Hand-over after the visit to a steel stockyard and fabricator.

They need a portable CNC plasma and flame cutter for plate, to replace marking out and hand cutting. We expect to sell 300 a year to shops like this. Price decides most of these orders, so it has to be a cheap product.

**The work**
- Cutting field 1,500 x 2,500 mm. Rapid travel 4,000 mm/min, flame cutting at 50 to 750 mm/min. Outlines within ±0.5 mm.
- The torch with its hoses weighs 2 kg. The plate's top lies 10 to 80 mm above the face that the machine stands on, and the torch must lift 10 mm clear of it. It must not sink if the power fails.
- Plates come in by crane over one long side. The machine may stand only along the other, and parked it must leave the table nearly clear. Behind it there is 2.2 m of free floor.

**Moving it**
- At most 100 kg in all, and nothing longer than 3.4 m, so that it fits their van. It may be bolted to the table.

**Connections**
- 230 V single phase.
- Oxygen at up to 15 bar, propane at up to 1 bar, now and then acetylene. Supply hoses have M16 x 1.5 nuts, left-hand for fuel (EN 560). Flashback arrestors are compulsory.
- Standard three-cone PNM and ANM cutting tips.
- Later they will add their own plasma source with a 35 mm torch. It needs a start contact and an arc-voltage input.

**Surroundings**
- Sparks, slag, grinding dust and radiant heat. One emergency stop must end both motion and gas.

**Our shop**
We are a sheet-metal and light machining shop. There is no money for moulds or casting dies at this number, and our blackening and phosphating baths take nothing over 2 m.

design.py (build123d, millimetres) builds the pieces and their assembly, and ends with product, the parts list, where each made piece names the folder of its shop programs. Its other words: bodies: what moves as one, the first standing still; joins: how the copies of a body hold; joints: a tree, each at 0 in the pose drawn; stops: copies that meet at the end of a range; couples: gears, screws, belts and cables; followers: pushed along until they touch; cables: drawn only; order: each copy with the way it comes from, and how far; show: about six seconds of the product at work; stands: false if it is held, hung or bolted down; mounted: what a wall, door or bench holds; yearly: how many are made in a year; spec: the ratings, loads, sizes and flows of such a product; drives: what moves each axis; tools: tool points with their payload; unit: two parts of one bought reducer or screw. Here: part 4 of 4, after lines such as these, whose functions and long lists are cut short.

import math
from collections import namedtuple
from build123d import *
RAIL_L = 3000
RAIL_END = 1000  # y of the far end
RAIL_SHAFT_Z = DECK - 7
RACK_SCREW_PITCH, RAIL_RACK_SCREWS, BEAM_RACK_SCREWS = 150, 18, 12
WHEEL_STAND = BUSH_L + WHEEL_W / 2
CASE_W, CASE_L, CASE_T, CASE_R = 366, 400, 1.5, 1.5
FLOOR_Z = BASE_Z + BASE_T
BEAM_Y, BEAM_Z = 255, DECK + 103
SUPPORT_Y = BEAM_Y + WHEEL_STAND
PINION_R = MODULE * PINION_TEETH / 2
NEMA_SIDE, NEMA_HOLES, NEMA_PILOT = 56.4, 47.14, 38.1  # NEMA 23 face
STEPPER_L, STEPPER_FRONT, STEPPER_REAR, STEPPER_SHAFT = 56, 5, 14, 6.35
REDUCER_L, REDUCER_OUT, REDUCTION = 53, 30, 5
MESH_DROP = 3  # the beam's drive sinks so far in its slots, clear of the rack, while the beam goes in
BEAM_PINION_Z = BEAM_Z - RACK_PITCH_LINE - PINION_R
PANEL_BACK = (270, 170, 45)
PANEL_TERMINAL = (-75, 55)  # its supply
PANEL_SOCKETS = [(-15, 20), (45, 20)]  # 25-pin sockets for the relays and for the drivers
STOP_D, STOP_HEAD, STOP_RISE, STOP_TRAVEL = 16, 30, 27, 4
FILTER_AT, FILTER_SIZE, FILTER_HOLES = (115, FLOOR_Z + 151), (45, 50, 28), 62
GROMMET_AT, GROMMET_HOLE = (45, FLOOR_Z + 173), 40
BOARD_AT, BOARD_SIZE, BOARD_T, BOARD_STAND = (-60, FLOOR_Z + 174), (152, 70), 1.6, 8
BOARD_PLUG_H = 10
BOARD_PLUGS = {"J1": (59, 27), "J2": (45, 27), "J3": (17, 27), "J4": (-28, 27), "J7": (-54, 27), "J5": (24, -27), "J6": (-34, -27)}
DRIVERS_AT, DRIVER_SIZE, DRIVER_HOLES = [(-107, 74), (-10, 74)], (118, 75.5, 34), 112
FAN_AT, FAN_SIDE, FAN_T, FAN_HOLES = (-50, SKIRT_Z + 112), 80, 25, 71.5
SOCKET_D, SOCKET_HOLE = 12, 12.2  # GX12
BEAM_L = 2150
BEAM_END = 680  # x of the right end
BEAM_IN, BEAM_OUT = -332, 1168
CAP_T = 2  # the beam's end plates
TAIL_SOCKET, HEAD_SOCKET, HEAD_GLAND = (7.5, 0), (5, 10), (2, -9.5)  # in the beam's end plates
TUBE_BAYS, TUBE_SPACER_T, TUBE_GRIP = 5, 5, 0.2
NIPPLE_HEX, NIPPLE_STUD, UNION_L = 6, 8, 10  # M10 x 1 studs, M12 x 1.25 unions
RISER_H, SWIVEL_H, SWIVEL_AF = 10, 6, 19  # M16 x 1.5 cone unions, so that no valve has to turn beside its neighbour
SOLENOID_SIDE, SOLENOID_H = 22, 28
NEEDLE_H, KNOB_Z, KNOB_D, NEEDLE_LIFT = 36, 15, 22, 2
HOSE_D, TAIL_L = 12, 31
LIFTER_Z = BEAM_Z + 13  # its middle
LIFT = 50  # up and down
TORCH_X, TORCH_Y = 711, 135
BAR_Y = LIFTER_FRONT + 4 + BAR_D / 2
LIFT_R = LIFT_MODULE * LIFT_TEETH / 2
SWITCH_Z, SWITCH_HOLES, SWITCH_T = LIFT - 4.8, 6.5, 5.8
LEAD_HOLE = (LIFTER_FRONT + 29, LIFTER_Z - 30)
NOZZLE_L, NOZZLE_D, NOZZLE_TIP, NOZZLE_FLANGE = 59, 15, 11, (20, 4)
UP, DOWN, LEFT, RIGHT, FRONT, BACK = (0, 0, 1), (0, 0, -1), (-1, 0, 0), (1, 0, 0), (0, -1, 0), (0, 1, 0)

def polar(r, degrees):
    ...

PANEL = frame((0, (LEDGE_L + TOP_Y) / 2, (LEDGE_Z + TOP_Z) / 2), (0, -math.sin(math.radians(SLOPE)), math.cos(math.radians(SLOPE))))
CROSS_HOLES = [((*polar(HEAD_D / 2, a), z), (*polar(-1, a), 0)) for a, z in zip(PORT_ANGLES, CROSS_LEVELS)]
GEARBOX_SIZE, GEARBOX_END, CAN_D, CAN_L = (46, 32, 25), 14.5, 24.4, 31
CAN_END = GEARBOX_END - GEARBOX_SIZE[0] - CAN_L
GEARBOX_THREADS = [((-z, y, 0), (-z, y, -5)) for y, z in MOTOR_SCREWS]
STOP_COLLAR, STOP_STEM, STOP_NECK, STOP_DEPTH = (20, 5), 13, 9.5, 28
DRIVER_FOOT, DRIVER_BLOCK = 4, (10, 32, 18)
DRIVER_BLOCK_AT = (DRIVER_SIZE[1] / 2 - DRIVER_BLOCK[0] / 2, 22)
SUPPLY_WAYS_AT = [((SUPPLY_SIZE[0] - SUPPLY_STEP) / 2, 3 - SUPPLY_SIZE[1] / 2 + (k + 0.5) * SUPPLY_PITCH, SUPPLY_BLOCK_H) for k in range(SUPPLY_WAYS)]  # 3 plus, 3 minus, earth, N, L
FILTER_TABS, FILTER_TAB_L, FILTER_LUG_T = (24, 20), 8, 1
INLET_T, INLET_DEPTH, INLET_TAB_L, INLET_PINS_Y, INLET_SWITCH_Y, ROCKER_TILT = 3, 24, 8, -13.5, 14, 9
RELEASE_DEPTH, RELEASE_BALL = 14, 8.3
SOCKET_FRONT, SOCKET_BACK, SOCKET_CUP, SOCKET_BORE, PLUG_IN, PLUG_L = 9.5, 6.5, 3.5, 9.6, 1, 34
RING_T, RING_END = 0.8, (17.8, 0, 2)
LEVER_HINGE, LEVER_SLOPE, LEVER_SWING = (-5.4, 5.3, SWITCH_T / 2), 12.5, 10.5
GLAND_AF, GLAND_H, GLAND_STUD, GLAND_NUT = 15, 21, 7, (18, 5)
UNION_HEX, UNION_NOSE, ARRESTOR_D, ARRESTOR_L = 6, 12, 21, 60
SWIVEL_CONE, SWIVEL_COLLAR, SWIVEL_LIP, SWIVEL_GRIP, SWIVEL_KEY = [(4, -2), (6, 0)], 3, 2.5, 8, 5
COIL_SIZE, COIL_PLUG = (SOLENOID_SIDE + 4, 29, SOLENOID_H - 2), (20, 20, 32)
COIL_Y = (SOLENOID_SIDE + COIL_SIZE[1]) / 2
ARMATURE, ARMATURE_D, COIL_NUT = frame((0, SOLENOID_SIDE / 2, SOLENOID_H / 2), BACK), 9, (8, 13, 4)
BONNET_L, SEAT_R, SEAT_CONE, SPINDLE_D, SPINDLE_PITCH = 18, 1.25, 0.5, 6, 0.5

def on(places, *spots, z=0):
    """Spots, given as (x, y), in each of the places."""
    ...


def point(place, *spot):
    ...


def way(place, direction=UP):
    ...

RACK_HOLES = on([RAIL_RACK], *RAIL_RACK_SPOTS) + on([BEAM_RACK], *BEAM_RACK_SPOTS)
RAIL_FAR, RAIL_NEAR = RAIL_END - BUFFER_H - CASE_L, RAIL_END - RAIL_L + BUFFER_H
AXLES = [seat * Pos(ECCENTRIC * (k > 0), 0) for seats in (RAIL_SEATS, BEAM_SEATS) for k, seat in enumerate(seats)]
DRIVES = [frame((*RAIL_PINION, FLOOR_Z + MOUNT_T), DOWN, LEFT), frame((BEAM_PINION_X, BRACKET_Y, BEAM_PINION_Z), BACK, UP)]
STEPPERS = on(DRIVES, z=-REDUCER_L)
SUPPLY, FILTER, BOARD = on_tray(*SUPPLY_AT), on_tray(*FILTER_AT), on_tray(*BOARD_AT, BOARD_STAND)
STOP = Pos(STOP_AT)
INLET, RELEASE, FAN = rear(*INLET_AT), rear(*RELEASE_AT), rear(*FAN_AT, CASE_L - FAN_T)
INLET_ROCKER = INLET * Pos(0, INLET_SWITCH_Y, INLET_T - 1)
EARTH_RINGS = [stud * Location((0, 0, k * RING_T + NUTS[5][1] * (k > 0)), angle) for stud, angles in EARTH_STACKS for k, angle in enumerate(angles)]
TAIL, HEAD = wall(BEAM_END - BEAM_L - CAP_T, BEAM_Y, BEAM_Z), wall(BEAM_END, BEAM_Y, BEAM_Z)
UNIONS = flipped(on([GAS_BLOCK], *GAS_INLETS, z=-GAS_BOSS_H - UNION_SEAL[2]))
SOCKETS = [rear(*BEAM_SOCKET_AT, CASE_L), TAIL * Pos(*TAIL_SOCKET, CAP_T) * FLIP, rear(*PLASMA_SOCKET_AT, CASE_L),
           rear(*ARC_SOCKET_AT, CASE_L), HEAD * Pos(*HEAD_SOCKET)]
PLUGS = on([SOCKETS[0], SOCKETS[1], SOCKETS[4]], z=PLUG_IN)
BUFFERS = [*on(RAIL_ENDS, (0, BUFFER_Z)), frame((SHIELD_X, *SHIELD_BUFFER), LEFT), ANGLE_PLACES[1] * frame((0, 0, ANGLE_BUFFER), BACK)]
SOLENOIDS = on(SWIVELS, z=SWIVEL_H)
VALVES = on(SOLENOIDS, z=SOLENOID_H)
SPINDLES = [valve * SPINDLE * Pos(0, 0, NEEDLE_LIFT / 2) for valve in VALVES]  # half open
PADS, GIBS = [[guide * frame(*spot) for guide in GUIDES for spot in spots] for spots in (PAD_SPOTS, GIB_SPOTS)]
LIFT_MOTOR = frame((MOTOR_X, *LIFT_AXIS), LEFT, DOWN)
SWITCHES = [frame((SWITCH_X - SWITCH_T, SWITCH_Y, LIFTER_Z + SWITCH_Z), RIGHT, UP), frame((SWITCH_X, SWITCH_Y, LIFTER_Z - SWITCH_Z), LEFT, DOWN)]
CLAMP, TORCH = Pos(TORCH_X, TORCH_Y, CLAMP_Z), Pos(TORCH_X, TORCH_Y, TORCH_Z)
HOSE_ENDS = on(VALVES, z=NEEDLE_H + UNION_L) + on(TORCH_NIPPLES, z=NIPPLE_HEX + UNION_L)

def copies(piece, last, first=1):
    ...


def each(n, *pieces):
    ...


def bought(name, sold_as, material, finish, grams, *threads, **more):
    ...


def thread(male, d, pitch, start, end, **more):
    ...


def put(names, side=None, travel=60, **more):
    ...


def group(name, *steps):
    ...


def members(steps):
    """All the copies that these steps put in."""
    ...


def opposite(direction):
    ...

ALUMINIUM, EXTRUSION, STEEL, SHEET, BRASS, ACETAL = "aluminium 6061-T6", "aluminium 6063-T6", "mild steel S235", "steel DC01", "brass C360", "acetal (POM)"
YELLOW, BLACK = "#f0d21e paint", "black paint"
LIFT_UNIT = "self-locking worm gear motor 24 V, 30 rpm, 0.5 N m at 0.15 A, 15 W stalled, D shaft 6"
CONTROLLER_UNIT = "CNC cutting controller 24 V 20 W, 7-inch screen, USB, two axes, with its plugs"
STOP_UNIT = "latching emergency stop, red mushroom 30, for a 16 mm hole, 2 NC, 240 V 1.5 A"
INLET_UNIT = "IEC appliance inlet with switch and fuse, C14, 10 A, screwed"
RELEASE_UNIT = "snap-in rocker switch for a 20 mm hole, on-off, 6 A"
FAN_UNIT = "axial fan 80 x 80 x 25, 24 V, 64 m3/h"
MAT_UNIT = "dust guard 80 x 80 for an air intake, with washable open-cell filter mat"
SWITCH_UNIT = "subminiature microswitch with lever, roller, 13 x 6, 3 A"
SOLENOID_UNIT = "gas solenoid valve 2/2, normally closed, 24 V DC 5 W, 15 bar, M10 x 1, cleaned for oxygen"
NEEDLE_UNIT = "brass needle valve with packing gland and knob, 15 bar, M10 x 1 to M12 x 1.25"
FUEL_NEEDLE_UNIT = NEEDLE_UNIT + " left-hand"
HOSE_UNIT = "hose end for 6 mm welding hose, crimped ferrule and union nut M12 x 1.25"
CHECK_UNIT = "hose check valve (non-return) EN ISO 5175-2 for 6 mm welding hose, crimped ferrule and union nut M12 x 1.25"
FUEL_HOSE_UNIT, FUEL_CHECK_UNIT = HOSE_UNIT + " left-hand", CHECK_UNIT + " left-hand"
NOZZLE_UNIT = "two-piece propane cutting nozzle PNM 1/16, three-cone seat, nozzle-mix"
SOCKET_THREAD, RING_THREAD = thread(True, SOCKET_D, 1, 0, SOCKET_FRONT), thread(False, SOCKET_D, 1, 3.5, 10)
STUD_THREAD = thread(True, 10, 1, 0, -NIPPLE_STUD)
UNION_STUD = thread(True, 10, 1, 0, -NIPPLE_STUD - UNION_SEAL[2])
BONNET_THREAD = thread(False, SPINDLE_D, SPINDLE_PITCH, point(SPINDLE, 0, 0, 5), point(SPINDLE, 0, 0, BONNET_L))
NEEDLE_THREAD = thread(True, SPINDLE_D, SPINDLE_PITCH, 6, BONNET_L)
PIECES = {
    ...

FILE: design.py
    **bought("Command keys", CONTROLLER_UNIT, "silicone", "#f0b030 plastic", 2), **bought("Function keys", CONTROLLER_UNIT, "silicone", "#6fb0b0 plastic", 2),
    **bought("Menu keys", CONTROLLER_UNIT, "silicone", "#d8cfc0 plastic", 1.4), **bought("USB socket", CONTROLLER_UNIT, "steel", "nickel", 3), **bought("Controller plug", CONTROLLER_UNIT, "abs", "grey plastic", 25),
    **bought("Stop button", STOP_UNIT, "pa6", "chrome", 5, thread(True, STOP_D, 1, -STOP_NECK, -0.5)), **bought("Stop button head", STOP_UNIT, "pa6", "red plastic", 6),
    **bought("Stop button nut", STOP_UNIT, "pa6", "grey plastic", 1.5, thread(False, STOP_D, 1, 0, 4)), **bought("Stop button contacts", STOP_UNIT, "pa6", "grey plastic", 5),
    **bought("Mains inlet", INLET_UNIT, "pa6", "black plastic", 28), **bought("Mains rocker", INLET_UNIT, "pc", "red plastic", 1.5),
    **bought("Release switch", RELEASE_UNIT, "pa6", "black plastic", 4.1), **bought("Release rocker", RELEASE_UNIT, "pc", "black plastic", 1.6),
    **bought("Fan", FAN_UNIT, "pbt, glass-filled", "black plastic", 44), **bought("Fan rotor", FAN_UNIT, "pbt, glass-filled", "dark grey plastic", 30),
    **bought("Fan filter", MAT_UNIT, "ABS V0", "black plastic", 25), **bought("Filter mat", MAT_UNIT, "foam", "black foam", 1),
    **bought("Earth washer", "toothed lock washer DIN 6798 A for M5, 5.3 x 10 x 0.6", "spring steel", "zinc steel", 0.25),
    **bought("Earth terminal", "insulated ring lug for an M5 stud, 1.5 mm2", "copper, tinned", "tin", 0.9),
    **bought("Beam socket", "GX aviation connector, 12 mm panel socket, 6 pins, 125 V, 3 A", "zinc alloy", "nickel", 6.3, SOCKET_THREAD),
    **bought("Plasma socket", "GX aviation connector, 12 mm panel socket, 4 pins, 125 V, 5 A", "zinc alloy", "nickel", 6.3, SOCKET_THREAD),
    **bought("Two-pin socket", "GX aviation connector, 12 mm panel socket, 2 pins, 125 V, 5 A", "zinc alloy", "nickel", 6.2, SOCKET_THREAD),
    **bought("Socket nut", "panel nut M12 x 1, 2 thick", "brass", "nickel", 1, thread(False, SOCKET_D, 1, 0, 2)),
    **bought("Beam plug", "cable plug GX12 with screwed ring, 6 contacts, 3 A", "zinc alloy", "nickel", 9),
    **bought("Beam plug ring", "cable plug GX12 with screwed ring, 6 contacts, 3 A", "zinc alloy", "nickel", 3.6, RING_THREAD),
    **bought("Lifter plug", "cable plug GX12 with screwed ring, 2 contacts, 5 A", "zinc alloy", "nickel", 9),
    **bought("Lifter plug ring", "cable plug GX12 with screwed ring, 2 contacts, 5 A", "zinc alloy", "nickel", 3.6, RING_THREAD),
    # Every fuel joint that a user undoes has a left-hand thread, to EN 560, so that no fuel part fits an oxygen part.
    **bought("Gas union", "brass male union M10 x 1 to M16 x 1.5", "brass", "brass", 34, UNION_STUD, thread(True, 16, 1.5, UNION_HEX, UNION_HEX + UNION_NOSE)),
    **bought("Fuel union", "brass male union M10 x 1 to M16 x 1.5 left-hand", "brass", "brass", 34, UNION_STUD, thread(True, 16, 1.5, UNION_HEX, UNION_HEX + UNION_NOSE, left=True)),
    **bought("Union seal", "flat sealing ring DIN 7603 10 x 14 x 1, copper, for M10", "copper", "copper", 0.6),
    **bought("Fuel union seal", "flat sealing ring DIN 7603 10 x 14 x 1, aluminium, for M10", "aluminium", "aluminium", 0.2),  # acetylene must not touch copper
    **bought("Flashback arrestor", "flashback arrestor EN 730 for oxygen, M16 x 1.5", "brass", "brass", 110, thread(False, 16, 1.5, 2 - UNION_NOSE, 0)),
    **bought("Fuel flashback arrestor", "flashback arrestor EN 730 for fuel gas, M16 x 1.5 left-hand", "brass", "brass", 110, thread(False, 16, 1.5, 2 - UNION_NOSE, 0, left=True)),
    **bought("Gallery plug", "screw plug DIN908 M8x1, steel, hexagon socket 4", STEEL, "zinc steel", 5.1, thread(True, 8, 1, -1.5, -8)),
    **bought("Gallery seal", "flat sealing ring DIN 7603 8 x 12 x 1, copper, for M8", "copper", "copper", 0.5),
    # The M10 studs of nipples and valves are sealed in their threads, on the bench, with oxygen-proof sealant, which is not drawn
    **bought("Riser nipple", "brass cone nipple M10 x 1 to M16 x 1.5, with thread seal", "brass", "brass", 18, STUD_THREAD, thread(True, 16, 1.5, 0, RISER_H)),
    **bought("Fuel riser nipple", "brass cone nipple M10 x 1 to M16 x 1.5 left-hand, with thread seal", "brass", "brass", 18, STUD_THREAD, thread(True, 16, 1.5, 0, RISER_H, left=True)),
    **bought("Swivel tail", "brass cone tail M10 x 1 for a union nut M16 x 1.5, with thread seal", "brass", "brass", 9.5, thread(True, 10, 1, SWIVEL_H, SWIVEL_H + NIPPLE_STUD)),
    **bought("Swivel nut", "brass union nut M16 x 1.5", "brass", "brass", 15, thread(False, 16, 1.5, -SWIVEL_GRIP, SWIVEL_COLLAR)),
    **bought("Fuel swivel nut", "brass union nut M16 x 1.5 left-hand", "brass", "brass", 15, thread(False, 16, 1.5, -SWIVEL_GRIP, SWIVEL_COLLAR, left=True)),
    **bought("Torch nipple", "brass nipple M10 x 1 to M12 x 1.25, with thread seal", "brass", "brass", 18, STUD_THREAD, thread(True, 12, 1.25, NIPPLE_HEX, NIPPLE_HEX + UNION_L)),
    **bought("Fuel torch nipple", "brass nipple M10 x 1 to M12 x 1.25 left-hand, with thread seal", "brass", "brass", 18,
             STUD_THREAD, thread(True, 12, 1.25, NIPPLE_HEX, NIPPLE_HEX + UNION_L, left=True)),
    **bought("Solenoid valve", SOLENOID_UNIT, "brass", "nickel", 95, thread(False, 10, 1, 0, NIPPLE_STUD + 1), thread(False, 10, 1, SOLENOID_H, SOLENOID_H - NIPPLE_STUD - 1),
             thread(True, COIL_NUT[0], 0.75, *[point(ARMATURE, 0, 0, COIL_SIZE[1] + z) for z in (0, COIL_NUT[2] + 1)])),
    **bought("Solenoid coil", SOLENOID_UNIT, "copper in epoxy", "black plastic", 80), **bought("Coil nut", SOLENOID_UNIT, "brass", "nickel", 3.3, thread(False, COIL_NUT[0], 0.75, 0, COIL_NUT[2])),
    **bought("Needle valve", NEEDLE_UNIT, "brass", "brass", 70, STUD_THREAD, BONNET_THREAD, thread(True, 12, 1.25, NEEDLE_H, NEEDLE_H + UNION_L)),
    **bought("Needle", NEEDLE_UNIT, "stainless steel 303", "stainless steel", 3.5, NEEDLE_THREAD), **bought("Oxygen knob", NEEDLE_UNIT, "pa6", "#4fb58e plastic", 5),
    **bought("Fuel needle valve", FUEL_NEEDLE_UNIT, "brass", "brass", 70, STUD_THREAD, BONNET_THREAD, thread(True, 12, 1.25, NEEDLE_H, NEEDLE_H + UNION_L, left=True)),
    **bought("Fuel needle", FUEL_NEEDLE_UNIT, "stainless steel 303", "stainless steel", 3.5, NEEDLE_THREAD), **bought("Fuel knob", FUEL_NEEDLE_UNIT, "pa6", "#e0605a plastic", 5),
    **bought("Hose nut", HOSE_UNIT, "brass", "brass", 11, thread(False, 12, 1.25, 2 - UNION_L, 3)), **bought("Hose tail", HOSE_UNIT, "brass", "brass", 18),
    **bought("Fuel hose nut", FUEL_HOSE_UNIT, "brass", "brass", 11, thread(False, 12, 1.25, 2 - UNION_L, 3, left=True)), **bought("Fuel hose tail", FUEL_HOSE_UNIT, "brass", "brass", 18),
    **bought("Check valve nut", CHECK_UNIT, "brass", "brass", 11, thread(False, 12, 1.25, 2 - UNION_L, 3)), **bought("Check valve", CHECK_UNIT, "brass", "brass", 28),
    **bought("Fuel check valve nut", FUEL_CHECK_UNIT, "brass", "brass", 11, thread(False, 12, 1.25, 2 - UNION_L, 3, left=True)), **bought("Fuel check valve", FUEL_CHECK_UNIT, "brass", "brass", 28),
    **bought("Nozzle", NOZZLE_UNIT, "copper", "copper", 36), **bought("Nozzle core", NOZZLE_UNIT, "brass", "brass", 38),
    **bought("Pinion bush", "sintered bronze bush 6 x 10 x 6", "sintered bronze", "bronze", 2),
    **bought("Limit switch", SWITCH_UNIT, "pbt", "black plastic", 0.5), **bought("Limit lever", SWITCH_UNIT, "stainless steel 301", "stainless steel", 0.2),
    **bought("Limit diode", "rectifier diode 1N4007, DO-41, 1 A", "epoxy", "black plastic", 0.3),
    **bought("Motor cap", "push-on rubber end cap for a 24.4 mm motor, with cable outlets", "rubber", "black rubber", 4),
    **bought("Lift gearbox", LIFT_UNIT, "zinc alloy", BLACK, 95, *[thread(False, 3, 0.5, *ends) for ends in GEARBOX_THREADS]),
    **bought("Lift motor", LIFT_UNIT, "nickel steel", "nickel", 52), **bought("Lift motor shaft", LIFT_UNIT, "steel", "steel", 8.6),
}


# ---------------------------------------------------------------- order of assembly
def wheel_steps(first, side):
    last = first + 3
    axis = last // 4
    return [put(each(axis, "Wheel bush") + copies("Eccentric bush", 3 * axis, 3 * axis - 2), side, 30),
            *[put(each(n, "Wheel inner ring", "Wheel"), side, 30) for n in range(first, last + 1)],
            put(copies("Axle screw", last, first), side, 70),
            put(copies("Axle washer", last, first), opposite(side), 25), put(copies("Axle nut", last, first), opposite(side), 25)]


def drive_steps(n, mount):
    out, four = way(DRIVES[n - 1]), (4 * n, 4 * n - 3)
    return [put(each(n, "Reducer", "Reducer input", "Reducer output")), put(mount, out),
            put(copies("Reducer washer", *four), out), put(copies("Reducer screw", *four), out),
            put(each(n, "Key"), way(DRIVES[n - 1], RIGHT), 10), put(each(n, "Pinion"), out, 40), put(each(n, "Pinion set screw"), way(DRIVES[n - 1], LEFT), 10),
            put(each(n, "Stepper", "Stepper stator", "Stepper shaft"), opposite(out), 40), put(copies("Stepper screw", *four), opposite(out), 70)]


def buffer_steps(n, nut):
    out = way(BUFFERS[n - 1])
    return [put(each(n, "Buffer", "Buffer stud"), opposite(out), 25), put(nut, out, 25)]


def socket_steps(socket, n):
    out = way(SOCKETS[n - 1])
    return [put(socket, opposite(out), 15), put(each(n, "Socket nut"), out, 15)]


def stop_steps(n):
    return [put(each(n, "Stop bracket"), BACK), put(copies("Stop screw", 2 * n, 2 * n - 1), BACK, 20)]


def gas_line(n, *pieces):
    """The copies in one of the three gas lines; the third, the fuel's, has left-hand pieces of its own."""
    return each(n, *pieces) if n < 3 else each(1, *[f"Fuel {piece.lower()}" for piece in pieces])


def valve_steps(n):
    """Each pair of valves is screwed together on the bench before its coil goes on. On the manifold only its union nut turns."""
    return [group(f"valves {n}", put(each(n, "Swivel tail")), put(gas_line(n, "Swivel nut"), UP, 25), put(each(n, "Solenoid valve"), UP, 10),
                  put(gas_line(n, "Needle valve", "Needle") + [KNOBS[n - 1]], UP, 10, lead=1, at=point(VALVES[n - 1])),
                  put(each(n, "Solenoid coil"), BACK, 40), put(each(n, "Coil nut"), BACK, 10)),
            put(gas_line(n, "Riser nipple"), UP, 20), put(f"@valves {n}", UP, 20), put(gas_line(n, "Hose nut", "Hose tail"), UP, 20)]


def guide_steps(n, side, travel):
    three = range(3 * n - 3, 3 * n)
    return [group(f"guide {n}", put(each(n, "Lift guide")), *[put(each(k + 1, "Guide pad"), way(PADS[k], DOWN), 3) for k in three]),
            put(f"@guide {n}", side, travel), *[put(each(k + 1, "Gib"), way(GIBS[k]), 15) for k in three]]


PANEL_OUT, KNOBS = way(PANEL), [*copies("Oxygen knob", 2), "Fuel knob-1"]
BEAM_DRIVE_STEPS = drive_steps(2, "Mesh plate-1")
MESH_STEPS = [put(copies("Mesh washer", 4), FRONT, 20), put(copies("Mesh screw", 4), FRONT, 20)]
TRACK_STEPS = [
    put("Rail-1"), put("Rail shaft-1", LEFT, 15), put("Rail shaft-2", RIGHT, 15), put(copies("Slot nut", RAIL_RACK_SCREWS), FRONT, RAIL_L),
    put("Rail rack-1", UP, 30), put(copies("Rack screw", RAIL_RACK_SCREWS), UP, 30)]
CHASSIS_STEPS = [
    group("chassis", put("Base plate-1"), put(copies("Dowel", 2), UP, 30), put("Beam support-1", UP, 30), put(copies("Support screw", 4), DOWN, 30),
          *wheel_steps(1, DOWN), *wheel_steps(5, FRONT), put(copies("Corner block", 4), DOWN), put(copies("Block screw", 8), UP, 30),
          put(copies("Scraper", 2), FRONT, 10), put(copies("Scraper screw", 2), FRONT, 20), put(copies("Scraper", 4, 3), BACK, 10), put(copies("Scraper screw", 4, 3), BACK, 20)),
    put("@chassis", BACK, RAIL_END + 20)]
END_STEPS = [step for n, side in ((1, BACK), (2, FRONT)) for step in (put(each(n, "Rail end plate"), side, 20), put(copies("Rail end screw", 5 * n, 5 * n - 4), side, 30),
                                                                  *buffer_steps(n, f"Buffer nut-{n}"))]
INSIDE_STEPS = [
    group("rail drive", *drive_steps(1, "Motor plate-1")), put("@rail drive", UP, 180),
    group("beam drive", *BEAM_DRIVE_STEPS, put("Motor bracket-1", DOWN, 80), *MESH_STEPS), put("@beam drive", UP, 150),
    put(copies("Mount washer", 6), UP, 20), put(copies("Mount screw", 6), UP, 20),
    put(copies("Stepper driver", 2), UP), put(copies("Driver screw", 4), UP, 20),
    group("tray", put("Tray-1"), put(copies("Standoff", 6), FRONT, 15), put("Tray grommet-1", BACK, 15), put(each(1, "Power supply", "Supply terminals"), BACK), put(copies("Supply screw", 4), FRONT, 15),
          put(each(1, "Mains filter", "Filter terminals"), BACK), put(copies("Filter screw", 2), BACK, 40), put(copies("Filter nut", 2), FRONT, 15), put("Relay board-1", BACK, 30), put(copies("Board screw", 6), BACK, 20)),
    put("@tray", UP, 150), put(copies("Tray screw", 3), UP, 20), put(copies("Tray spacer", 2), UP, 20), put(copies("Brace screw", 2), BACK, 40)]
HOUSING_STEPS = [
    group("housing", put("Housing-1"), put("Left side-1", LEFT, 20), put("Right side-1", RIGHT, 20),
          put(copies("Wiper nut", 4), RIGHT, 10), put(copies("Wiper nut", 8, 5) + copies("Shield nut", 5), LEFT, 10),
          put(copies("Controller nut", 4), opposite(PANEL_OUT), 15), put(copies("Rear nut", 6), FRONT, 10),
          put(each(1, "Stop button", "Stop button head"), UP, 20), put("Stop button nut-1", DOWN, 20), put("Stop button contacts-1", DOWN, 20),
          put("Earth stud-2", RIGHT, 25), *[put(name, LEFT, 20) for name in ("Earth washer-2", "Earth terminal-4", "Earth nut-3", "Earth nut-4")]),
    put("@housing", UP, 260),
    group("rear panel", put("Rear panel-1"),
          put(each(1, "Mains inlet", "Mains rocker"), BACK, 40), put(copies("Inlet screw", 2), BACK, 20), put(copies("Inlet nut", 2), FRONT, 15),
          put(each(1, "Release switch", "Release rocker"), BACK, 30),
          put(each(1, "Fan", "Fan rotor"), FRONT, 20), put(copies("Fan nut", 2), RIGHT, 15), put(copies("Fan nut", 4, 3), LEFT, 15),
          put(each(1, "Fan filter", "Filter mat"), BACK, 15), put(copies("Fan screw", 4), BACK, 25),
          put("Earth stud-1", BACK, 25), *[put(name, FRONT, 20) for name in ("Earth washer-1", "Earth terminal-1", "Earth nut-1", *copies("Earth terminal", 3, 2), "Earth nut-2")],
          *socket_steps("Beam socket-1", 1), *socket_steps("Plasma socket-1", 3), *socket_steps("Two-pin socket-1", 4)),
    put("@rear panel", BACK, 50), put(copies("Rear screw", 6), BACK, 20),
    *[step for n, side in ((1, LEFT), (2, RIGHT)) for step in (put(copies("Housing screw", 3 * n, 3 * n - 2), side, 20), put(each(n, "Wiper frame"), side, 20),
                                                             put(copies("Wiper screw", 4 * n, 4 * n - 3), side, 20))],
    group("shield", put("Heat shield-1"), *buffer_steps(3, "Buffer post-1")),  # the post passes the buffer's force on to the wiper frame
    put(copies("Shield spacer", 5), RIGHT, 20), put("@shield", RIGHT, 20), put(copies("Shield screw", 5), RIGHT, 45),
    put(each(1, "Beam plug", "Beam plug ring"), BACK, 20)]
BEAM_STEPS = [
    group("beam", put("Beam-1"), put("Beam shaft-1", DOWN, 15), put("Beam shaft-2", UP, 15),
          put("Beam rack-1", FRONT, 30), put(copies("Rack screw", len(RACK_HOLES), RAIL_RACK_SCREWS + 1), FRONT, 30),
          group("manifold", put("Manifold-1"), put("Oxygen tube-1", DOWN, 10), put("Fuel tube-1", DOWN, 10), put(copies("Tube spacer", TUBE_BAYS - 1), LEFT, BEAM_L),
                put("Inlet block-1", LEFT, 15), put("Gallery seal-1", LEFT, 15), put("Gallery plug-1", LEFT, 15)),
          put("@manifold", RIGHT, BEAM_L + 10), put(copies("Manifold screw", 2), UP, 40),
          group("head plate", put("Head plate-1"), *socket_steps("Two-pin socket-2", 5), put("Cable gland-1", RIGHT, 15), put("Gland nut-1", LEFT, 15)),
          put("@head plate", RIGHT, 20), put(copies("Beam end screw", 8, 5), RIGHT, 20), *stop_steps(1),
          group("inlet plate", put("Inlet plate-1"), *socket_steps("Beam socket-2", 2)), put("@inlet plate", LEFT, 20), put(copies("Beam end screw", 4), LEFT, 30)),
    # The beam goes in over the lowered pinion. Its wheels are set, and then the drive is raised into mesh and clamped.
    put("@beam", RIGHT, BEAM_L - BEAM_END + CASE_W, aside={name: (0, 0, -MESH_DROP) for name in members(BEAM_DRIVE_STEPS + MESH_STEPS)}),
    put(each(1, "Union seal", "Fuel union seal"), LEFT, 10), put(each(1, "Gas union", "Fuel union"), LEFT, 20), put(each(1, "Flashback arrestor", "Fuel flashback arrestor"), LEFT, 20),
    *stop_steps(2), *buffer_steps(4, "Buffer nut-3"), put(each(2, "Beam plug", "Beam plug ring"), LEFT, 20),
    *[step for n in (1, 2, 3) for step in valve_steps(n)],
    put("Head lug-1", FRONT, 20), put(copies("Lug screw", 2), FRONT, 25)]
CONTROLLER_STEPS = [
    put(each(1, "Controller", "Screen", "Keypad", "Command keys", "Function keys", "Menu keys", "USB socket") + copies("Controller plug", 2), PANEL_OUT, 90),
    put(copies("Controller screw", 4), PANEL_OUT, 20)]
BAR_STEPS = [put("Lift bar-1"), put("Limit dog-1", RIGHT, 20), put("Lift rack-1", LEFT, 20), put(copies("Lift rack screw", 3), LEFT, 20)]
LIFTER_STEPS = [
    group("lifter", put("Lifter body-1"), put("Pinion bush-1", LEFT, 10),
          *[step for n in (1, 2) for step in (group(f"switch {n}", put(each(n, "Limit switch", "Limit lever")), put(each(n, "Limit diode"), BACK, 10)), put(f"@switch {n}", FRONT, 40))],
          put(copies("Switch screw", 4), RIGHT, 20), put(copies("Switch nut", 4), LEFT, 10),
          group("lift drive", put(each(1, "Lift gearbox", "Lift motor", "Lift motor shaft")), put("Motor flange-1", LEFT, 20), put(copies("Gearbox screw", 4), LEFT, 20),
                put("Lift pinion-1", LEFT, 20), put("Lift set screw-1", DOWN, 30), put("Lift set screw-2", BACK, 20)),
          put("@lift drive", RIGHT, 80), put(copies("Flange screw", 3), RIGHT, 30), put("Motor cap-1", UP, 25),
          group("lift bar", *BAR_STEPS, *guide_steps(1, UP, 150), *guide_steps(2, DOWN, 70)),
          put("@lift bar", FRONT, 45), put(copies("Guide screw", 4), BACK, 25),
          *[put(each(n, piece), way(place), 25) for n, place in enumerate(GIBS, 1) for piece in ("Gib screw", "Gib nut")],
          put("Lifter cover-1", FRONT, 20), put(copies("Cover screw", 4), FRONT, 20)),
    put("@lifter", FRONT, 70), put(each(1, "Lifter pivot screw", "Lifter lock screw"), BACK, 30), put(each(1, "Lifter plug", "Lifter plug ring"), RIGHT, 20)]
TORCH_STEPS = [
    put("Torch clamp-1", DOWN, 20), put("Clamp bolt-1", DOWN, 40), put("Insulating sleeve-1", UP, 30),
    group("torch", put("Torch body-1"), *[put(each(n, "Torch plug"), opposite(along), 10) for n, (_, along) in enumerate(CROSS_HOLES, 1)],
          *[put(gas_line(n, "Torch nipple"), UP, 20) for n in (1, 2, 3)]),
    put("@torch", UP, 50), put("Pinch screw-1", RIGHT, 30), put(each(1, "Nozzle", "Nozzle core"), DOWN, 40), put("Nozzle nut-1", DOWN, 60),
    *[put(gas_line(n, "Check valve", "Check valve nut"), UP, 20) for n in (1, 2, 3)]]

# ---------------------------------------------------------------- bodies and joints
AXIS_NAMES = ("carriage", "beam")
WHEEL_NAMES = [f"{axis} wheel {n}" for axis in AXIS_NAMES for n in (1, 2, 3, 4)]
VALVE_NAMES = ("cutting oxygen valve", "preheat oxygen valve", "fuel valve")
LEVER_NAMES = ("upper limit lever", "lower limit lever")
TUBES = each(1, "Oxygen tube", "Fuel tube")
MOVING = {
    **{name: each(n, "Wheel") for n, name in enumerate(WHEEL_NAMES, 1)},
    **{f"{axis} pinion": each(n, "Reducer output", "Key", "Pinion", "Pinion set screw") for n, axis in enumerate(AXIS_NAMES, 1)},
    **{f"{axis} rotor": each(n, "Stepper shaft", "Reducer input") for n, axis in enumerate(AXIS_NAMES, 1)},
    **{name: [*gas_line(n, "Needle"), knob] for n, (name, knob) in enumerate(zip(VALVE_NAMES, KNOBS), 1)},
    **{name: each(n, "Limit lever") for n, name in enumerate(LEVER_NAMES, 1)},
    "lift pinion": each(1, "Lift motor shaft", "Lift pinion") + copies("Lift set screw", 2),
    "lift": members(BAR_STEPS + TORCH_STEPS),
    "stop button": ["Stop button head-1"], "mains switch": ["Mains rocker-1"], "release switch": ["Release rocker-1"], "fan": ["Fan rotor-1"],
}


def link(steps):
    return [name for name in members(steps) if not any(name in names for names in MOVING.values())]


def joint(name, kind, parent, place, axis=UP, **more):
    return {"name": name, "type": kind, "on": parent, "moves": name, "at": point(place), "axis": way(place, axis), **more}


NEEDLE_TURN = 360 * NEEDLE_LIFT / 2 / SPINDLE_PITCH
FEED = math.degrees(1 / PINION_R)  # degrees a mm
STEPPER_RATED, STEPPER_PEAK, REDUCER_EFFICIENCY = 0.6, 1.2, 0.9  # N m at top speed and at rest
THRUST = REDUCTION * REDUCER_EFFICIENCY * 1000 / PINION_R  # N for each N m
TRAVERSE, LIFT_TORQUE, LIFT_RPM = 4000 / 60, 0.5, 28  # the lift motor idles at this speed behind its resistor


# ---------------------------------------------------------------- cables and hoses
def lead(d, finish, body, *corners):
    """A cable in straight runs, bent to 3.5 diameters at each corner."""
    points = [Vector(p) for p in corners]
    ways = [(b - a).normalized() for a, b in zip(points, points[1:])]
    through = [(points[0], ways[0])]
    for p, before, after in zip(points[1:], ways, ways[1:]):
        cut = 3.5 * d * math.tan(math.radians(before.get_angle(after)) / 2)
        through += [(p - before * cut, before), (p + after * cut, after)]
    return {"d": d, "finish": finish, "through": [[body, tuple(p), tuple(w)] for p, w in [*through, (points[-1], ways[-1])]]}


def loop(d, finish, leaves, arrives, *stretches):
    """A free cable or hose. Each stretch is a body and the points that go with it."""
    bodies, points = zip(*[(body, Vector(p)) for body, *spots in stretches for p in spots])
    ways = [Vector(leaves), *[((c - b).normalized() + (b - a).normalized()).normalized() for a, b, c in zip(points, points[1:], points[2:])], Vector(arrives)]
    return {"d": d, "finish": finish, "through": [[body, tuple(p), tuple(w)] for body, p, w in zip(bodies, points, ways)]}


def shifted(p, x=None, y=None, z=None):
    """The point with some of its coordinates replaced."""
    return tuple(old if new is None else new for old, new in zip(p, (x, y, z)))


def from_board(plug, y, along=0):
    pad = point(BOARD, BOARD_PLUGS[plug][0] + along, BOARD_PLUGS[plug][1], BOARD_T + BOARD_PLUG_H)
    return pad, shifted(pad, y=y)


def through_tray(lane, y, beside=0):
    """Lane 0 is the middle of the tray's grommet; the others lie round it, at 60 degrees a lane."""
    dx, dz = polar(9, 60 * lane) if lane else (0, 0)
    return [(GROMMET_AT[0] + dx + beside, at, GROMMET_AT[1] + dz) for at in (y, SUPPORT_Y)]


def over_beam(x):
    return (x, BEAM_Y - 33, BEAM_Z + 49), (x, BEAM_Y - 55, BEAM_Z)


def to_driver(n, y, z):
    end = (DRIVERS_AT[n][0] + DRIVER_BLOCK_AT[0], DRIVERS_AT[n][1] + y, FLOOR_Z + DRIVER_FOOT + DRIVER_BLOCK[2])
    return shifted(end, z=z), end


def to_plug(n, x, side):
    """Into a controller plug, from the rear (1) or from the front (-1)."""
    return [point(PANEL, PANEL_SOCKETS[n][0] + x, PANEL_SOCKETS[n][1] + side * y, -PANEL_BACK[2] - 15) for y in (48, 8)]


def to_supply(k, x):
    end = point(SUPPLY, *Vector(SUPPLY_WAYS_AT[k]) + Vector(3.3, 0, 1.5))
    return shifted(end, x=x), end


def filter_tab(side, end):
    return point(FILTER, side * FILTER_TABS[0] / 2, end * (FILTER_SIZE[1] / 2 + FILTER_TAB_L), FILTER_TABS[1])


def mains_leads(finish, side, k):
    tab, line, load = point(INLET, -4 * side, INLET_SWITCH_Y + 3.5, -INLET_DEPTH - INLET_TAB_L), filter_tab(side, -1), filter_tab(side, 1)
    return [lead(CORE, finish, "carriage", tab, shifted(tab, y=355), shifted(line, y=355, z=340), shifted(line, z=340), line),
            lead(CORE, finish, "carriage", load, *to_supply(k, load[0]))]


def supply_lead(finish, k, x, y, along):
    turn, end = to_supply(k, x)
    return lead(CORE, finish, "carriage", end, turn, shifted(turn, y=y), *from_board("J1", y, along)[::-1])


def cups(n):
    return point(SOCKETS[n], 0, 0, -SOCKET_BACK - SOCKET_CUP)


def through_beam(up, end):
    """From the tail's socket, through the notches of the inlet block and the tube spacers."""
    lane = shifted(cups(1), z=BEAM_Z + up)
    return lead(4, GREY, "beam", cups(1), shifted(cups(1), x=-1420), shifted(lane, x=-1380), shifted(lane, x=400), shifted(end, x=480), end)


def hose(finish, n, arch, fall):
    ends = [point(HOSE_ENDS[k], 0, 0, TAIL_L - 1) for k in (n, n + 3)]
    return loop(HOSE_D, finish, UP, DOWN, ("beam", ends[0], *arch), ("lift", *fall, ends[1]))


def joined(first, second):
    return {**first, "through": first["through"] + second["through"][1:]}


def switch_tag(n, side):
    return point(SWITCHES[n], side * 5.3, -4, SWITCH_T / 2)


def from_motor(side):
    """From one of the lift motor's tags, down its front and into the lifter."""
    tag = point(LIFT_MOTOR, CAN_END - 6, 8 * side, -GEARBOX_SIZE[2] / 2)
    return tag, shifted(tag, y=194), (tag[0], 194, LEAD_HOLE[1]), (tag[0] - 9, LEAD_HOLE[0] - 1.5, LEAD_HOLE[1])


CORE, WIRE, PAIR = 2.5, 1.5, (-1.3, 1.3)
GREY, EARTH_GREEN, HOSE_BLUE, HOSE_RED = "grey plastic", "#7ab51d plastic", "#45b0ee rubber", "#e0525a rubber"
EARTH_TAB = point(INLET, 0, INLET_PINS_Y + 2, -INLET_DEPTH - INLET_TAB_L)
EARTH_ENDS = [point(ring, *RING_END) for ring in EARTH_RINGS]
STOP_TABS = [point(STOP, x, y, -STOP_DEPTH - 6) for x in (4.4, -4.4) for y in (-6.65, 6.65)]
LIFT_TAG = point(LIFT_MOTOR, CAN_END - 6, -8, -GEARBOX_SIZE[2] / 2 - 1.4)
LIFT_SPLICE = shifted(LIFT_TAG, x=769.5, z=301)  # the cable's second core goes on to the limit switches
MOTOR_LEADS = [point(stepper, 0, -NEMA_SIDE / 2, 8 - STEPPER_L) for stepper in STEPPERS]
COIL_TOPS = [point(valve, 0, COIL_Y, SOLENOID_H / 2 + COIL_SIZE[2] / 2 + COIL_PLUG[2]) for valve in SOLENOIDS]
GLAND_OUT = point(HEAD, *HEAD_GLAND, CAP_T + GLAND_H + 4)

# Mains, 230 V 1 A: inlet with its T3.15 A fuse and switch, filter, power supply.
#   Earth goes to the rear panel's stud, and from there to the supply and to the housing's stud.
# 24 V, 8.8 A: from the supply to J1 of the relay board, through its 6.3 A fuse.
#   Always on, 1 A: controller and fan from J4.
#   Switched by two force-guided relays in series, whose coils hang on one NC contact of the stop button at J2, as do those of the lift, gas and arc relays, 4.5 A:
#     both stepper drivers from J3 (1.5 A each, for 2.8 A a phase), each with four cores to its motor; a resistor holds their inrush to 11 A, and a relay bridges it once they are charged;
#     the lift motor (0.15 A) and the three solenoid coils (0.2 A each) from J6, by the beam cable, each live core behind a self-resetting 0.75 A fuse.
#     Each limit switch opens the lift motor's lead, and its diode lets the motor back off.
#     If the nozzle meets the plate first, 47 ohms in the motor's feed hold it to 0.29 A and about twice its rated torque, which spares its gears.
#   The controller's first plug works the relay coils at J5. It reads the stop button's other contact, so that nothing starts again when the button is freed,
#     the two main relays' rest contacts, so that it refuses to start if one has welded,
#     and the plasma source's arc transfer contact and divided arc voltage. Its second plug gives step, direction and enable, and reads the release switch.
#   J7 closes the arc start contact on the plasma socket. No axis has a brake or an encoder.
# The leads are tied into bundles, and the coils' lead is tied to the hoses; the ties are left out
CABLES = [
    *mains_leads("brown plastic", 1, 8), *mains_leads("blue plastic", -1, 7),
    lead(CORE, EARTH_GREEN, "carriage", EARTH_TAB, shifted(EARTH_TAB, y=355), shifted(EARTH_ENDS[0], y=355, z=EARTH_TAB[2]), shifted(EARTH_ENDS[0], z=EARTH_TAB[2]), EARTH_ENDS[0]),
    lead(CORE, EARTH_GREEN, "carriage", EARTH_ENDS[1], shifted(EARTH_ENDS[1], x=95), *to_supply(6, 95)),
    lead(CORE, EARTH_GREEN, "carriage", EARTH_ENDS[2], shifted(EARTH_ENDS[2], z=160), shifted(EARTH_ENDS[2], y=EARTH_ENDS[3][1], z=160), shifted(EARTH_ENDS[3], z=160), EARTH_ENDS[3]),
    supply_lead("red plastic", 0, 84, 353, -2.5), supply_lead("black plastic", 3, 88, 357, 2.5),
    *[lead(CORE, "red plastic", "carriage", *from_board("J2", 350, 2 * dx), *through_tray(6, 350, dx), *over_beam(38 + dx), (38 + dx, 60, 205), shifted(tab, z=205), tab)
      for dx, tab in zip(PAIR, STOP_TABS)],

    *[lead(WIRE, "red plastic", "carriage", tab, shifted(tab, z=222), shifted(tab, x=PANEL_SOCKETS[0][0] + dx, z=222), *to_plug(0, dx, -1)) for dx, tab in zip(PAIR, STOP_TABS[2:])],
    lead(4, GREY, "carriage", *from_board("J3", 360, -5), *through_tray(4, 360), *over_beam(-25), *to_driver(0, 12, 205)),
    lead(4, GREY, "carriage", *from_board("J3", 355, 5), *through_tray(5, 355), *over_beam(8), *to_driver(1, 12, 215)),
    lead(4, GREY, "carriage", *from_board("J4", 365, 5), *through_tray(3, 365), *[point(PANEL, PANEL_TERMINAL[0], PANEL_TERMINAL[1] + y, -PANEL_BACK[2] - 6) for y in (45, 5)]),
    *[lead(WIRE, finish, "carriage", *from_board("J4", 386 + dx, 2 * dx - 5), (FAN_AT[0], 386 + dx, FAN_AT[1] + 56), (FAN_AT[0], 386 + dx, FAN_AT[1] + FAN_SIDE / 2))
      for dx, finish in zip(PAIR, ("red plastic", "black plastic"))],
    lead(5, GREY, "carriage", *from_board("J5", 358), *through_tray(2, 358), *to_plug(0, -8, 1)),
    lead(5, GREY, "carriage", *from_board("J6", 354), (cups(0)[0], 354, 320), shifted(cups(0), y=354), cups(0)),
    lead(4, GREY, "carriage", *from_board("J7", 362), (BOARD_AT[0] + BOARD_PLUGS["J7"][0], 362, cups(2)[2]), shifted(cups(2), y=362), cups(2)),
    lead(4, GREY, "carriage", cups(3), shifted(cups(3), y=368), *through_tray(1, 368), *to_plug(0, 8, 1)),
    lead(4, GREY, "carriage", cups(2), shifted(cups(2), y=373), *through_tray(1.5, 373), *to_plug(0, 0, 1)),
    *[lead(WIRE, "white plastic", "carriage", *[point(RELEASE, 0, y, -RELEASE_DEPTH - z) for z in (8, 22)], *through_tray(0, 345, dx), *to_plug(1, dx, 1)) for dx, y in zip(PAIR, (-3.5, 3.5))],
    *[lead(4, GREY, "carriage", *to_plug(1, 20 * n - 10, -1)[::-1], *to_driver(n, -DRIVER_BLOCK_AT[1], 215)) for n in (0, 1)],
    lead(5, "black rubber", "carriage", MOTOR_LEADS[0], shifted(MOTOR_LEADS[0], y=126), *to_driver(0, 29, 200)),
    lead(5, "black rubber", "carriage", MOTOR_LEADS[1], *to_driver(1, MOTOR_LEADS[1][1] - DRIVERS_AT[1][1], BEAM_PINION_Z)),
    loop(5, GREY, BACK, RIGHT,  # trails behind the beam
         ("carriage", point(PLUGS[0], 0, 0, PLUG_L), (-165, 500, 170), (-215, 590, 105), (-310, 710, 35), (-480, 800, 3)),
         ("beam", (-1380, 800, 3), (-1550, 650, 40), (-1610, 430, 150), (-1580, 290, 205), point(PLUGS[1], 0, 0, PLUG_L))),
    through_beam(2.5, cups(4)),
    joined(through_beam(-2.5, GLAND_OUT),
           loop(4, GREY, RIGHT, DOWN, ("beam", GLAND_OUT, (765, 258, 206), (796, 250, 245), (796, 240, 300), (786, 228, 346), (761, 212, 403), (734, 202, 472), (704, 216, 522),
                                       (663, 235, 554), (620, 255, 559), (584, 276, 532), (576, 286, 493), (597, 287, 456), (636, 282, 423), (665, 276, 385), COIL_TOPS[2]))),
    *[lead(3, "black rubber", "beam", *[shifted(top, x=top[0] + dx, z=top[2] + dz) for top, dx, dz in ((a, -6, 0), (a, -6, 11), (b, 6, 11), (b, 6, 0))]) for a, b in zip(COIL_TOPS[1:], COIL_TOPS)],
    loop(5, "black rubber", RIGHT, LEFT, ("beam", point(PLUGS[2], 0, 0, PLUG_L), (762, 258, 207), (802, 255, 197), (830, 248, 212), (834, 240, 251), (812, 228, 287), shifted(LIFT_TAG, x=782), LIFT_TAG)),
    lead(WIRE, "black plastic", "beam", *from_motor(1), (728, LEAD_HOLE[0] - 1.5, LEAD_HOLE[1]), (728, 202, 215), (728, 202, 243), shifted(switch_tag(0, -1), z=255), switch_tag(0, -1)),
    lead(WIRE, "black plastic", "beam", switch_tag(0, 1), shifted(switch_tag(0, 1), x=725.5), (725.5, 202, 245), (725.5, 202, 215), shifted(switch_tag(1, 1), x=725.5), switch_tag(1, 1)),
    lead(WIRE, "black plastic", "beam", switch_tag(1, -1), shifted(switch_tag(1, -1), z=LEAD_HOLE[1]), (762, switch_tag(1, -1)[1], LEAD_HOLE[1]), (LIFT_SPLICE[0], 194, LEAD_HOLE[1]),
         shifted(LIFT_SPLICE, y=194), LIFT_SPLICE),
    hose(HOSE_BLUE, 0, [(591, 248, 421), (567, 247, 462), (549, 243, 504), (550, 234, 541), (572, 220, 564), (603, 205, 572), (643, 187, 560), (679, 166, 525), (706, 152, 477)],
         [(723, 136, 361), (710, 130, 269)]),
    hose(HOSE_BLUE, 1, [(624, 254, 420), (594, 260, 450), (568, 259, 487), (561, 250, 528), (581, 235, 560), (613, 219, 573), (653, 201, 562), (694, 180, 525), (722, 164, 470)],
         [(737, 144, 348), (726, 132, 263)]),
    hose(HOSE_RED, 2, [(657, 256, 418), (628, 266, 440), (596, 274, 465), (578, 272, 498), (581, 262, 535), (615, 240, 562), (659, 218, 560), (702, 198, 530), (731, 181, 478)],
         [(741, 160, 349), (722, 149, 258)]),
]

GASES = (("oxygen", 15, 0), ("oxygen", 15, 0), ("propane", 1, 1))  # each line's gas, its most bar and its inlet

product = {
    "name": "Portable cantilever CNC flame and plasma cutter",
    "yearly": 300,
    "pieces": PIECES,
    "bodies": {"rail": members(TRACK_STEPS + END_STEPS), "carriage": link(CHASSIS_STEPS + INSIDE_STEPS + HOUSING_STEPS + CONTROLLER_STEPS),
               "beam": link(BEAM_STEPS + LIFTER_STEPS), **MOVING},
    "joins": [
        # The shafts are laid into open pockets, whose lips are then rolled shut on them.
        *[[shaft, "Rail-1", "crimp"] for shaft in copies("Rail shaft", 2)], *[[shaft, "Beam-1", "crimp"] for shaft in copies("Beam shaft", 2)],
        *[[pin, "Base plate-1", "press"] for pin in copies("Dowel", 2)], *[[standoff, "Tray-1", "press"] for standoff in copies("Standoff", 6)],
        *[[nut, "Left side-1", "press"] for nut in copies("Wiper nut", 4)], *[[nut, "Right side-1", "press"] for nut in copies("Wiper nut", 8, 5) + copies("Shield nut", 5)],
        ["Left side-1", "Housing-1", "weld"], ["Right side-1", "Housing-1", "weld"], ["Release switch-1", "Rear panel-1", "snap"],
        *[[nut, "Housing-1", "press"] for nut in copies("Controller nut", 4) + copies("Rear nut", 6)],
        *[[*gas_line(n, "Needle"), knob, "press"] for n, knob in enumerate(KNOBS, 1)],
        *[[tube, end, "solder"] for tube in TUBES for end in ("Manifold-1", "Inlet block-1")], *[[plug, "Torch body-1", "solder"] for plug in copies("Torch plug", 3)],  # silver-brazed with a torch, in an alloy approved for acetylene
        *[[spacer, tube, "press"] for spacer in copies("Tube spacer", TUBE_BAYS - 1) for tube in TUBES],
        *[[pad, f"Lift guide-{k // 3 + 1}", "press"] for k, pad in enumerate(copies("Guide pad", 6))],
        *[each(n, "Limit diode", "Limit switch") + ["solder"] for n in (1, 2)], ["Motor cap-1", "Lift motor-1", "press"],  # the cap is stretched on by hand
        ["Pinion bush-1", "Lifter body-1", "press"], ["Limit dog-1", "Lift bar-1", "press"],
        ["Insulating sleeve-1", "Torch clamp-1", "clamp"], ["Torch body-1", "Insulating sleeve-1", "clamp"],
    ],
    "joints": [
        joint("carriage", "slide", "rail", Pos(0, CASE_L / 2, RAIL_SHAFT_Z), BACK, range=[RAIL_NEAR, RAIL_FAR]),
        joint("beam", "slide", "carriage", Pos(0, BEAM_Y, BEAM_Z), RIGHT, range=[BEAM_IN, BEAM_OUT]),
        joint("lift", "slide", "beam", Pos(TORCH_X, BAR_Y, LIFTER_Z), range=[-LIFT, LIFT]),  # between its hard stops; the limit switches open just before them
        *[joint(f"{axis} {part}", "hinge", "carriage", place) for axis, place in zip(AXIS_NAMES, DRIVES) for part in ("pinion", "rotor")],
        joint("lift pinion", "hinge", "beam", LIFT_MOTOR),
        *[joint(name, "hinge", "carriage", place) for name, place in zip(WHEEL_NAMES, on(AXLES, z=WHEEL_STAND))],
        *[joint(name, "screw", "beam", place, range=[-NEEDLE_TURN, NEEDLE_TURN], pitch=SPINDLE_PITCH) for name, place in zip(VALVE_NAMES, SPINDLES)],
        *[joint(name, "hinge", "beam", place * Pos(LEVER_HINGE), DOWN, range=[0, LEVER_SWING]) for name, place in zip(LEVER_NAMES, SWITCHES)],
        joint("stop button", "slide", "carriage", STOP, DOWN, range=[0, STOP_TRAVEL]),
        joint("mains switch", "hinge", "carriage", INLET_ROCKER, BACK, range=[0, 2 * ROCKER_TILT]),
        joint("release switch", "hinge", "carriage", RELEASE, LEFT, range=[0, 2 * ROCKER_TILT]),
        joint("fan", "hinge", "carriage", FAN),
    ],
    "stops": [
        {"joint": "carriage", "at": RAIL_FAR, "between": ["Housing-1", "Buffer-1"]}, {"joint": "carriage", "at": RAIL_NEAR, "between": ["Housing-1", "Buffer-2"]},
        {"joint": "beam", "at": BEAM_IN, "between": ["Stop bracket-1", "Buffer-3"]}, {"joint": "beam", "at": BEAM_OUT, "between": ["Buffer-4", "Wiper frame-1"]},
        {"joint": "lift", "at": LIFT, "between": ["Limit dog-1", "Lift guide-1"]}, {"joint": "lift", "at": -LIFT, "between": ["Limit dog-1", "Lift guide-2"]},
        *[{"joint": name, "at": -NEEDLE_TURN, "between": gas_line(n, "Needle", "Needle valve")} for n, name in enumerate(VALVE_NAMES, 1)],
    ],
    "couples": [
        {"follows": "carriage pinion", "drive": "carriage", "ratio": -FEED, "between": ["Pinion-1", "Rail rack-1"]},
        {"follows": "beam pinion", "drive": "beam", "ratio": FEED, "between": ["Pinion-2", "Beam rack-1"]},
        {"follows": "lift pinion", "drive": "lift", "ratio": math.degrees(1 / LIFT_R), "between": ["Lift pinion-1", "Lift rack-1"]},
        *[{"follows": f"{axis} rotor", "drive": f"{axis} pinion", "ratio": REDUCTION, "between": each(n, "Reducer input", "Reducer output"), "unit": True} for n, axis in enumerate(AXIS_NAMES, 1)],
        *[{"follows": name, "drive": AXIS_NAMES[k // 4], "between": [f"Wheel-{k + 1}", (copies("Rail shaft", 2) + copies("Beam shaft", 2))[k // 2]], "friction": True} for k, name in enumerate(WHEEL_NAMES)],
    ],
    "followers": [{"joint": name, "between": [f"Limit lever-{n}", "Limit dog-1"], "toward": -1} for n, name in enumerate(LEVER_NAMES, 1)],
    "drives": [
        *[{"joint": axis, "by": each(n, "Stepper stator", "Stepper shaft"), "rated": STEPPER_RATED * THRUST, "peak": STEPPER_PEAK * THRUST, "speed": TRAVERSE} for n, axis in enumerate(AXIS_NAMES, 1)],
        {"joint": "lift", "by": ["Lift gearbox-1", "Lift motor shaft-1"], "rated": 1000 * LIFT_TORQUE / LIFT_R, "peak": 2000 * LIFT_TORQUE / LIFT_R, "speed": 2 * math.pi * LIFT_R * LIFT_RPM / 60},
    ],
    "tools": [{"on": "Nozzle-1", "at": point(TORCH, 0, 0, -NOZZLE_L), "payload_kg": 2}],
    "cables": CABLES,
    "order": TRACK_STEPS + CHASSIS_STEPS + END_STEPS + INSIDE_STEPS + HOUSING_STEPS + BEAM_STEPS + CONTROLLER_STEPS + LIFTER_STEPS + TORCH_STEPS,
    "show": [
        {"move": {"lift": 45, "beam": -150}, "seconds": 0.8}, {"move": {"lift": -45}, "seconds": 0.8},
        {"move": {"beam": 650}, "seconds": 1.2, "steady": True}, {"move": {"carriage": -800}, "seconds": 1.2, "steady": True},
        {"move": {"beam": -150}, "seconds": 1.2, "steady": True}, {"move": {"carriage": 0}, "seconds": 1.2, "steady": True},
        {"move": {"lift": 0, "beam": 0}, "seconds": 0.6},
    ],
    "stands": False,
    "mounted": ["Rail-1"],  # by four T-bolts, which come loose with the machine and are not drawn
    "spec": {"grams": 80000, "volts": 230, "watts": 180,
             "flows": [{"of": gas, "bar": bar, "in": point(UNIONS[n], 0, 0, ARRESTOR_L), "out": point(end, 0, 0, TAIL_L - 5), "open": {name: NEEDLE_TURN}, "shut": {name: -NEEDLE_TURN}, "bore": 1.5}
                       for name, end, (gas, bar, n) in zip(VALVE_NAMES, HOSE_ENDS, GASES)]},
}
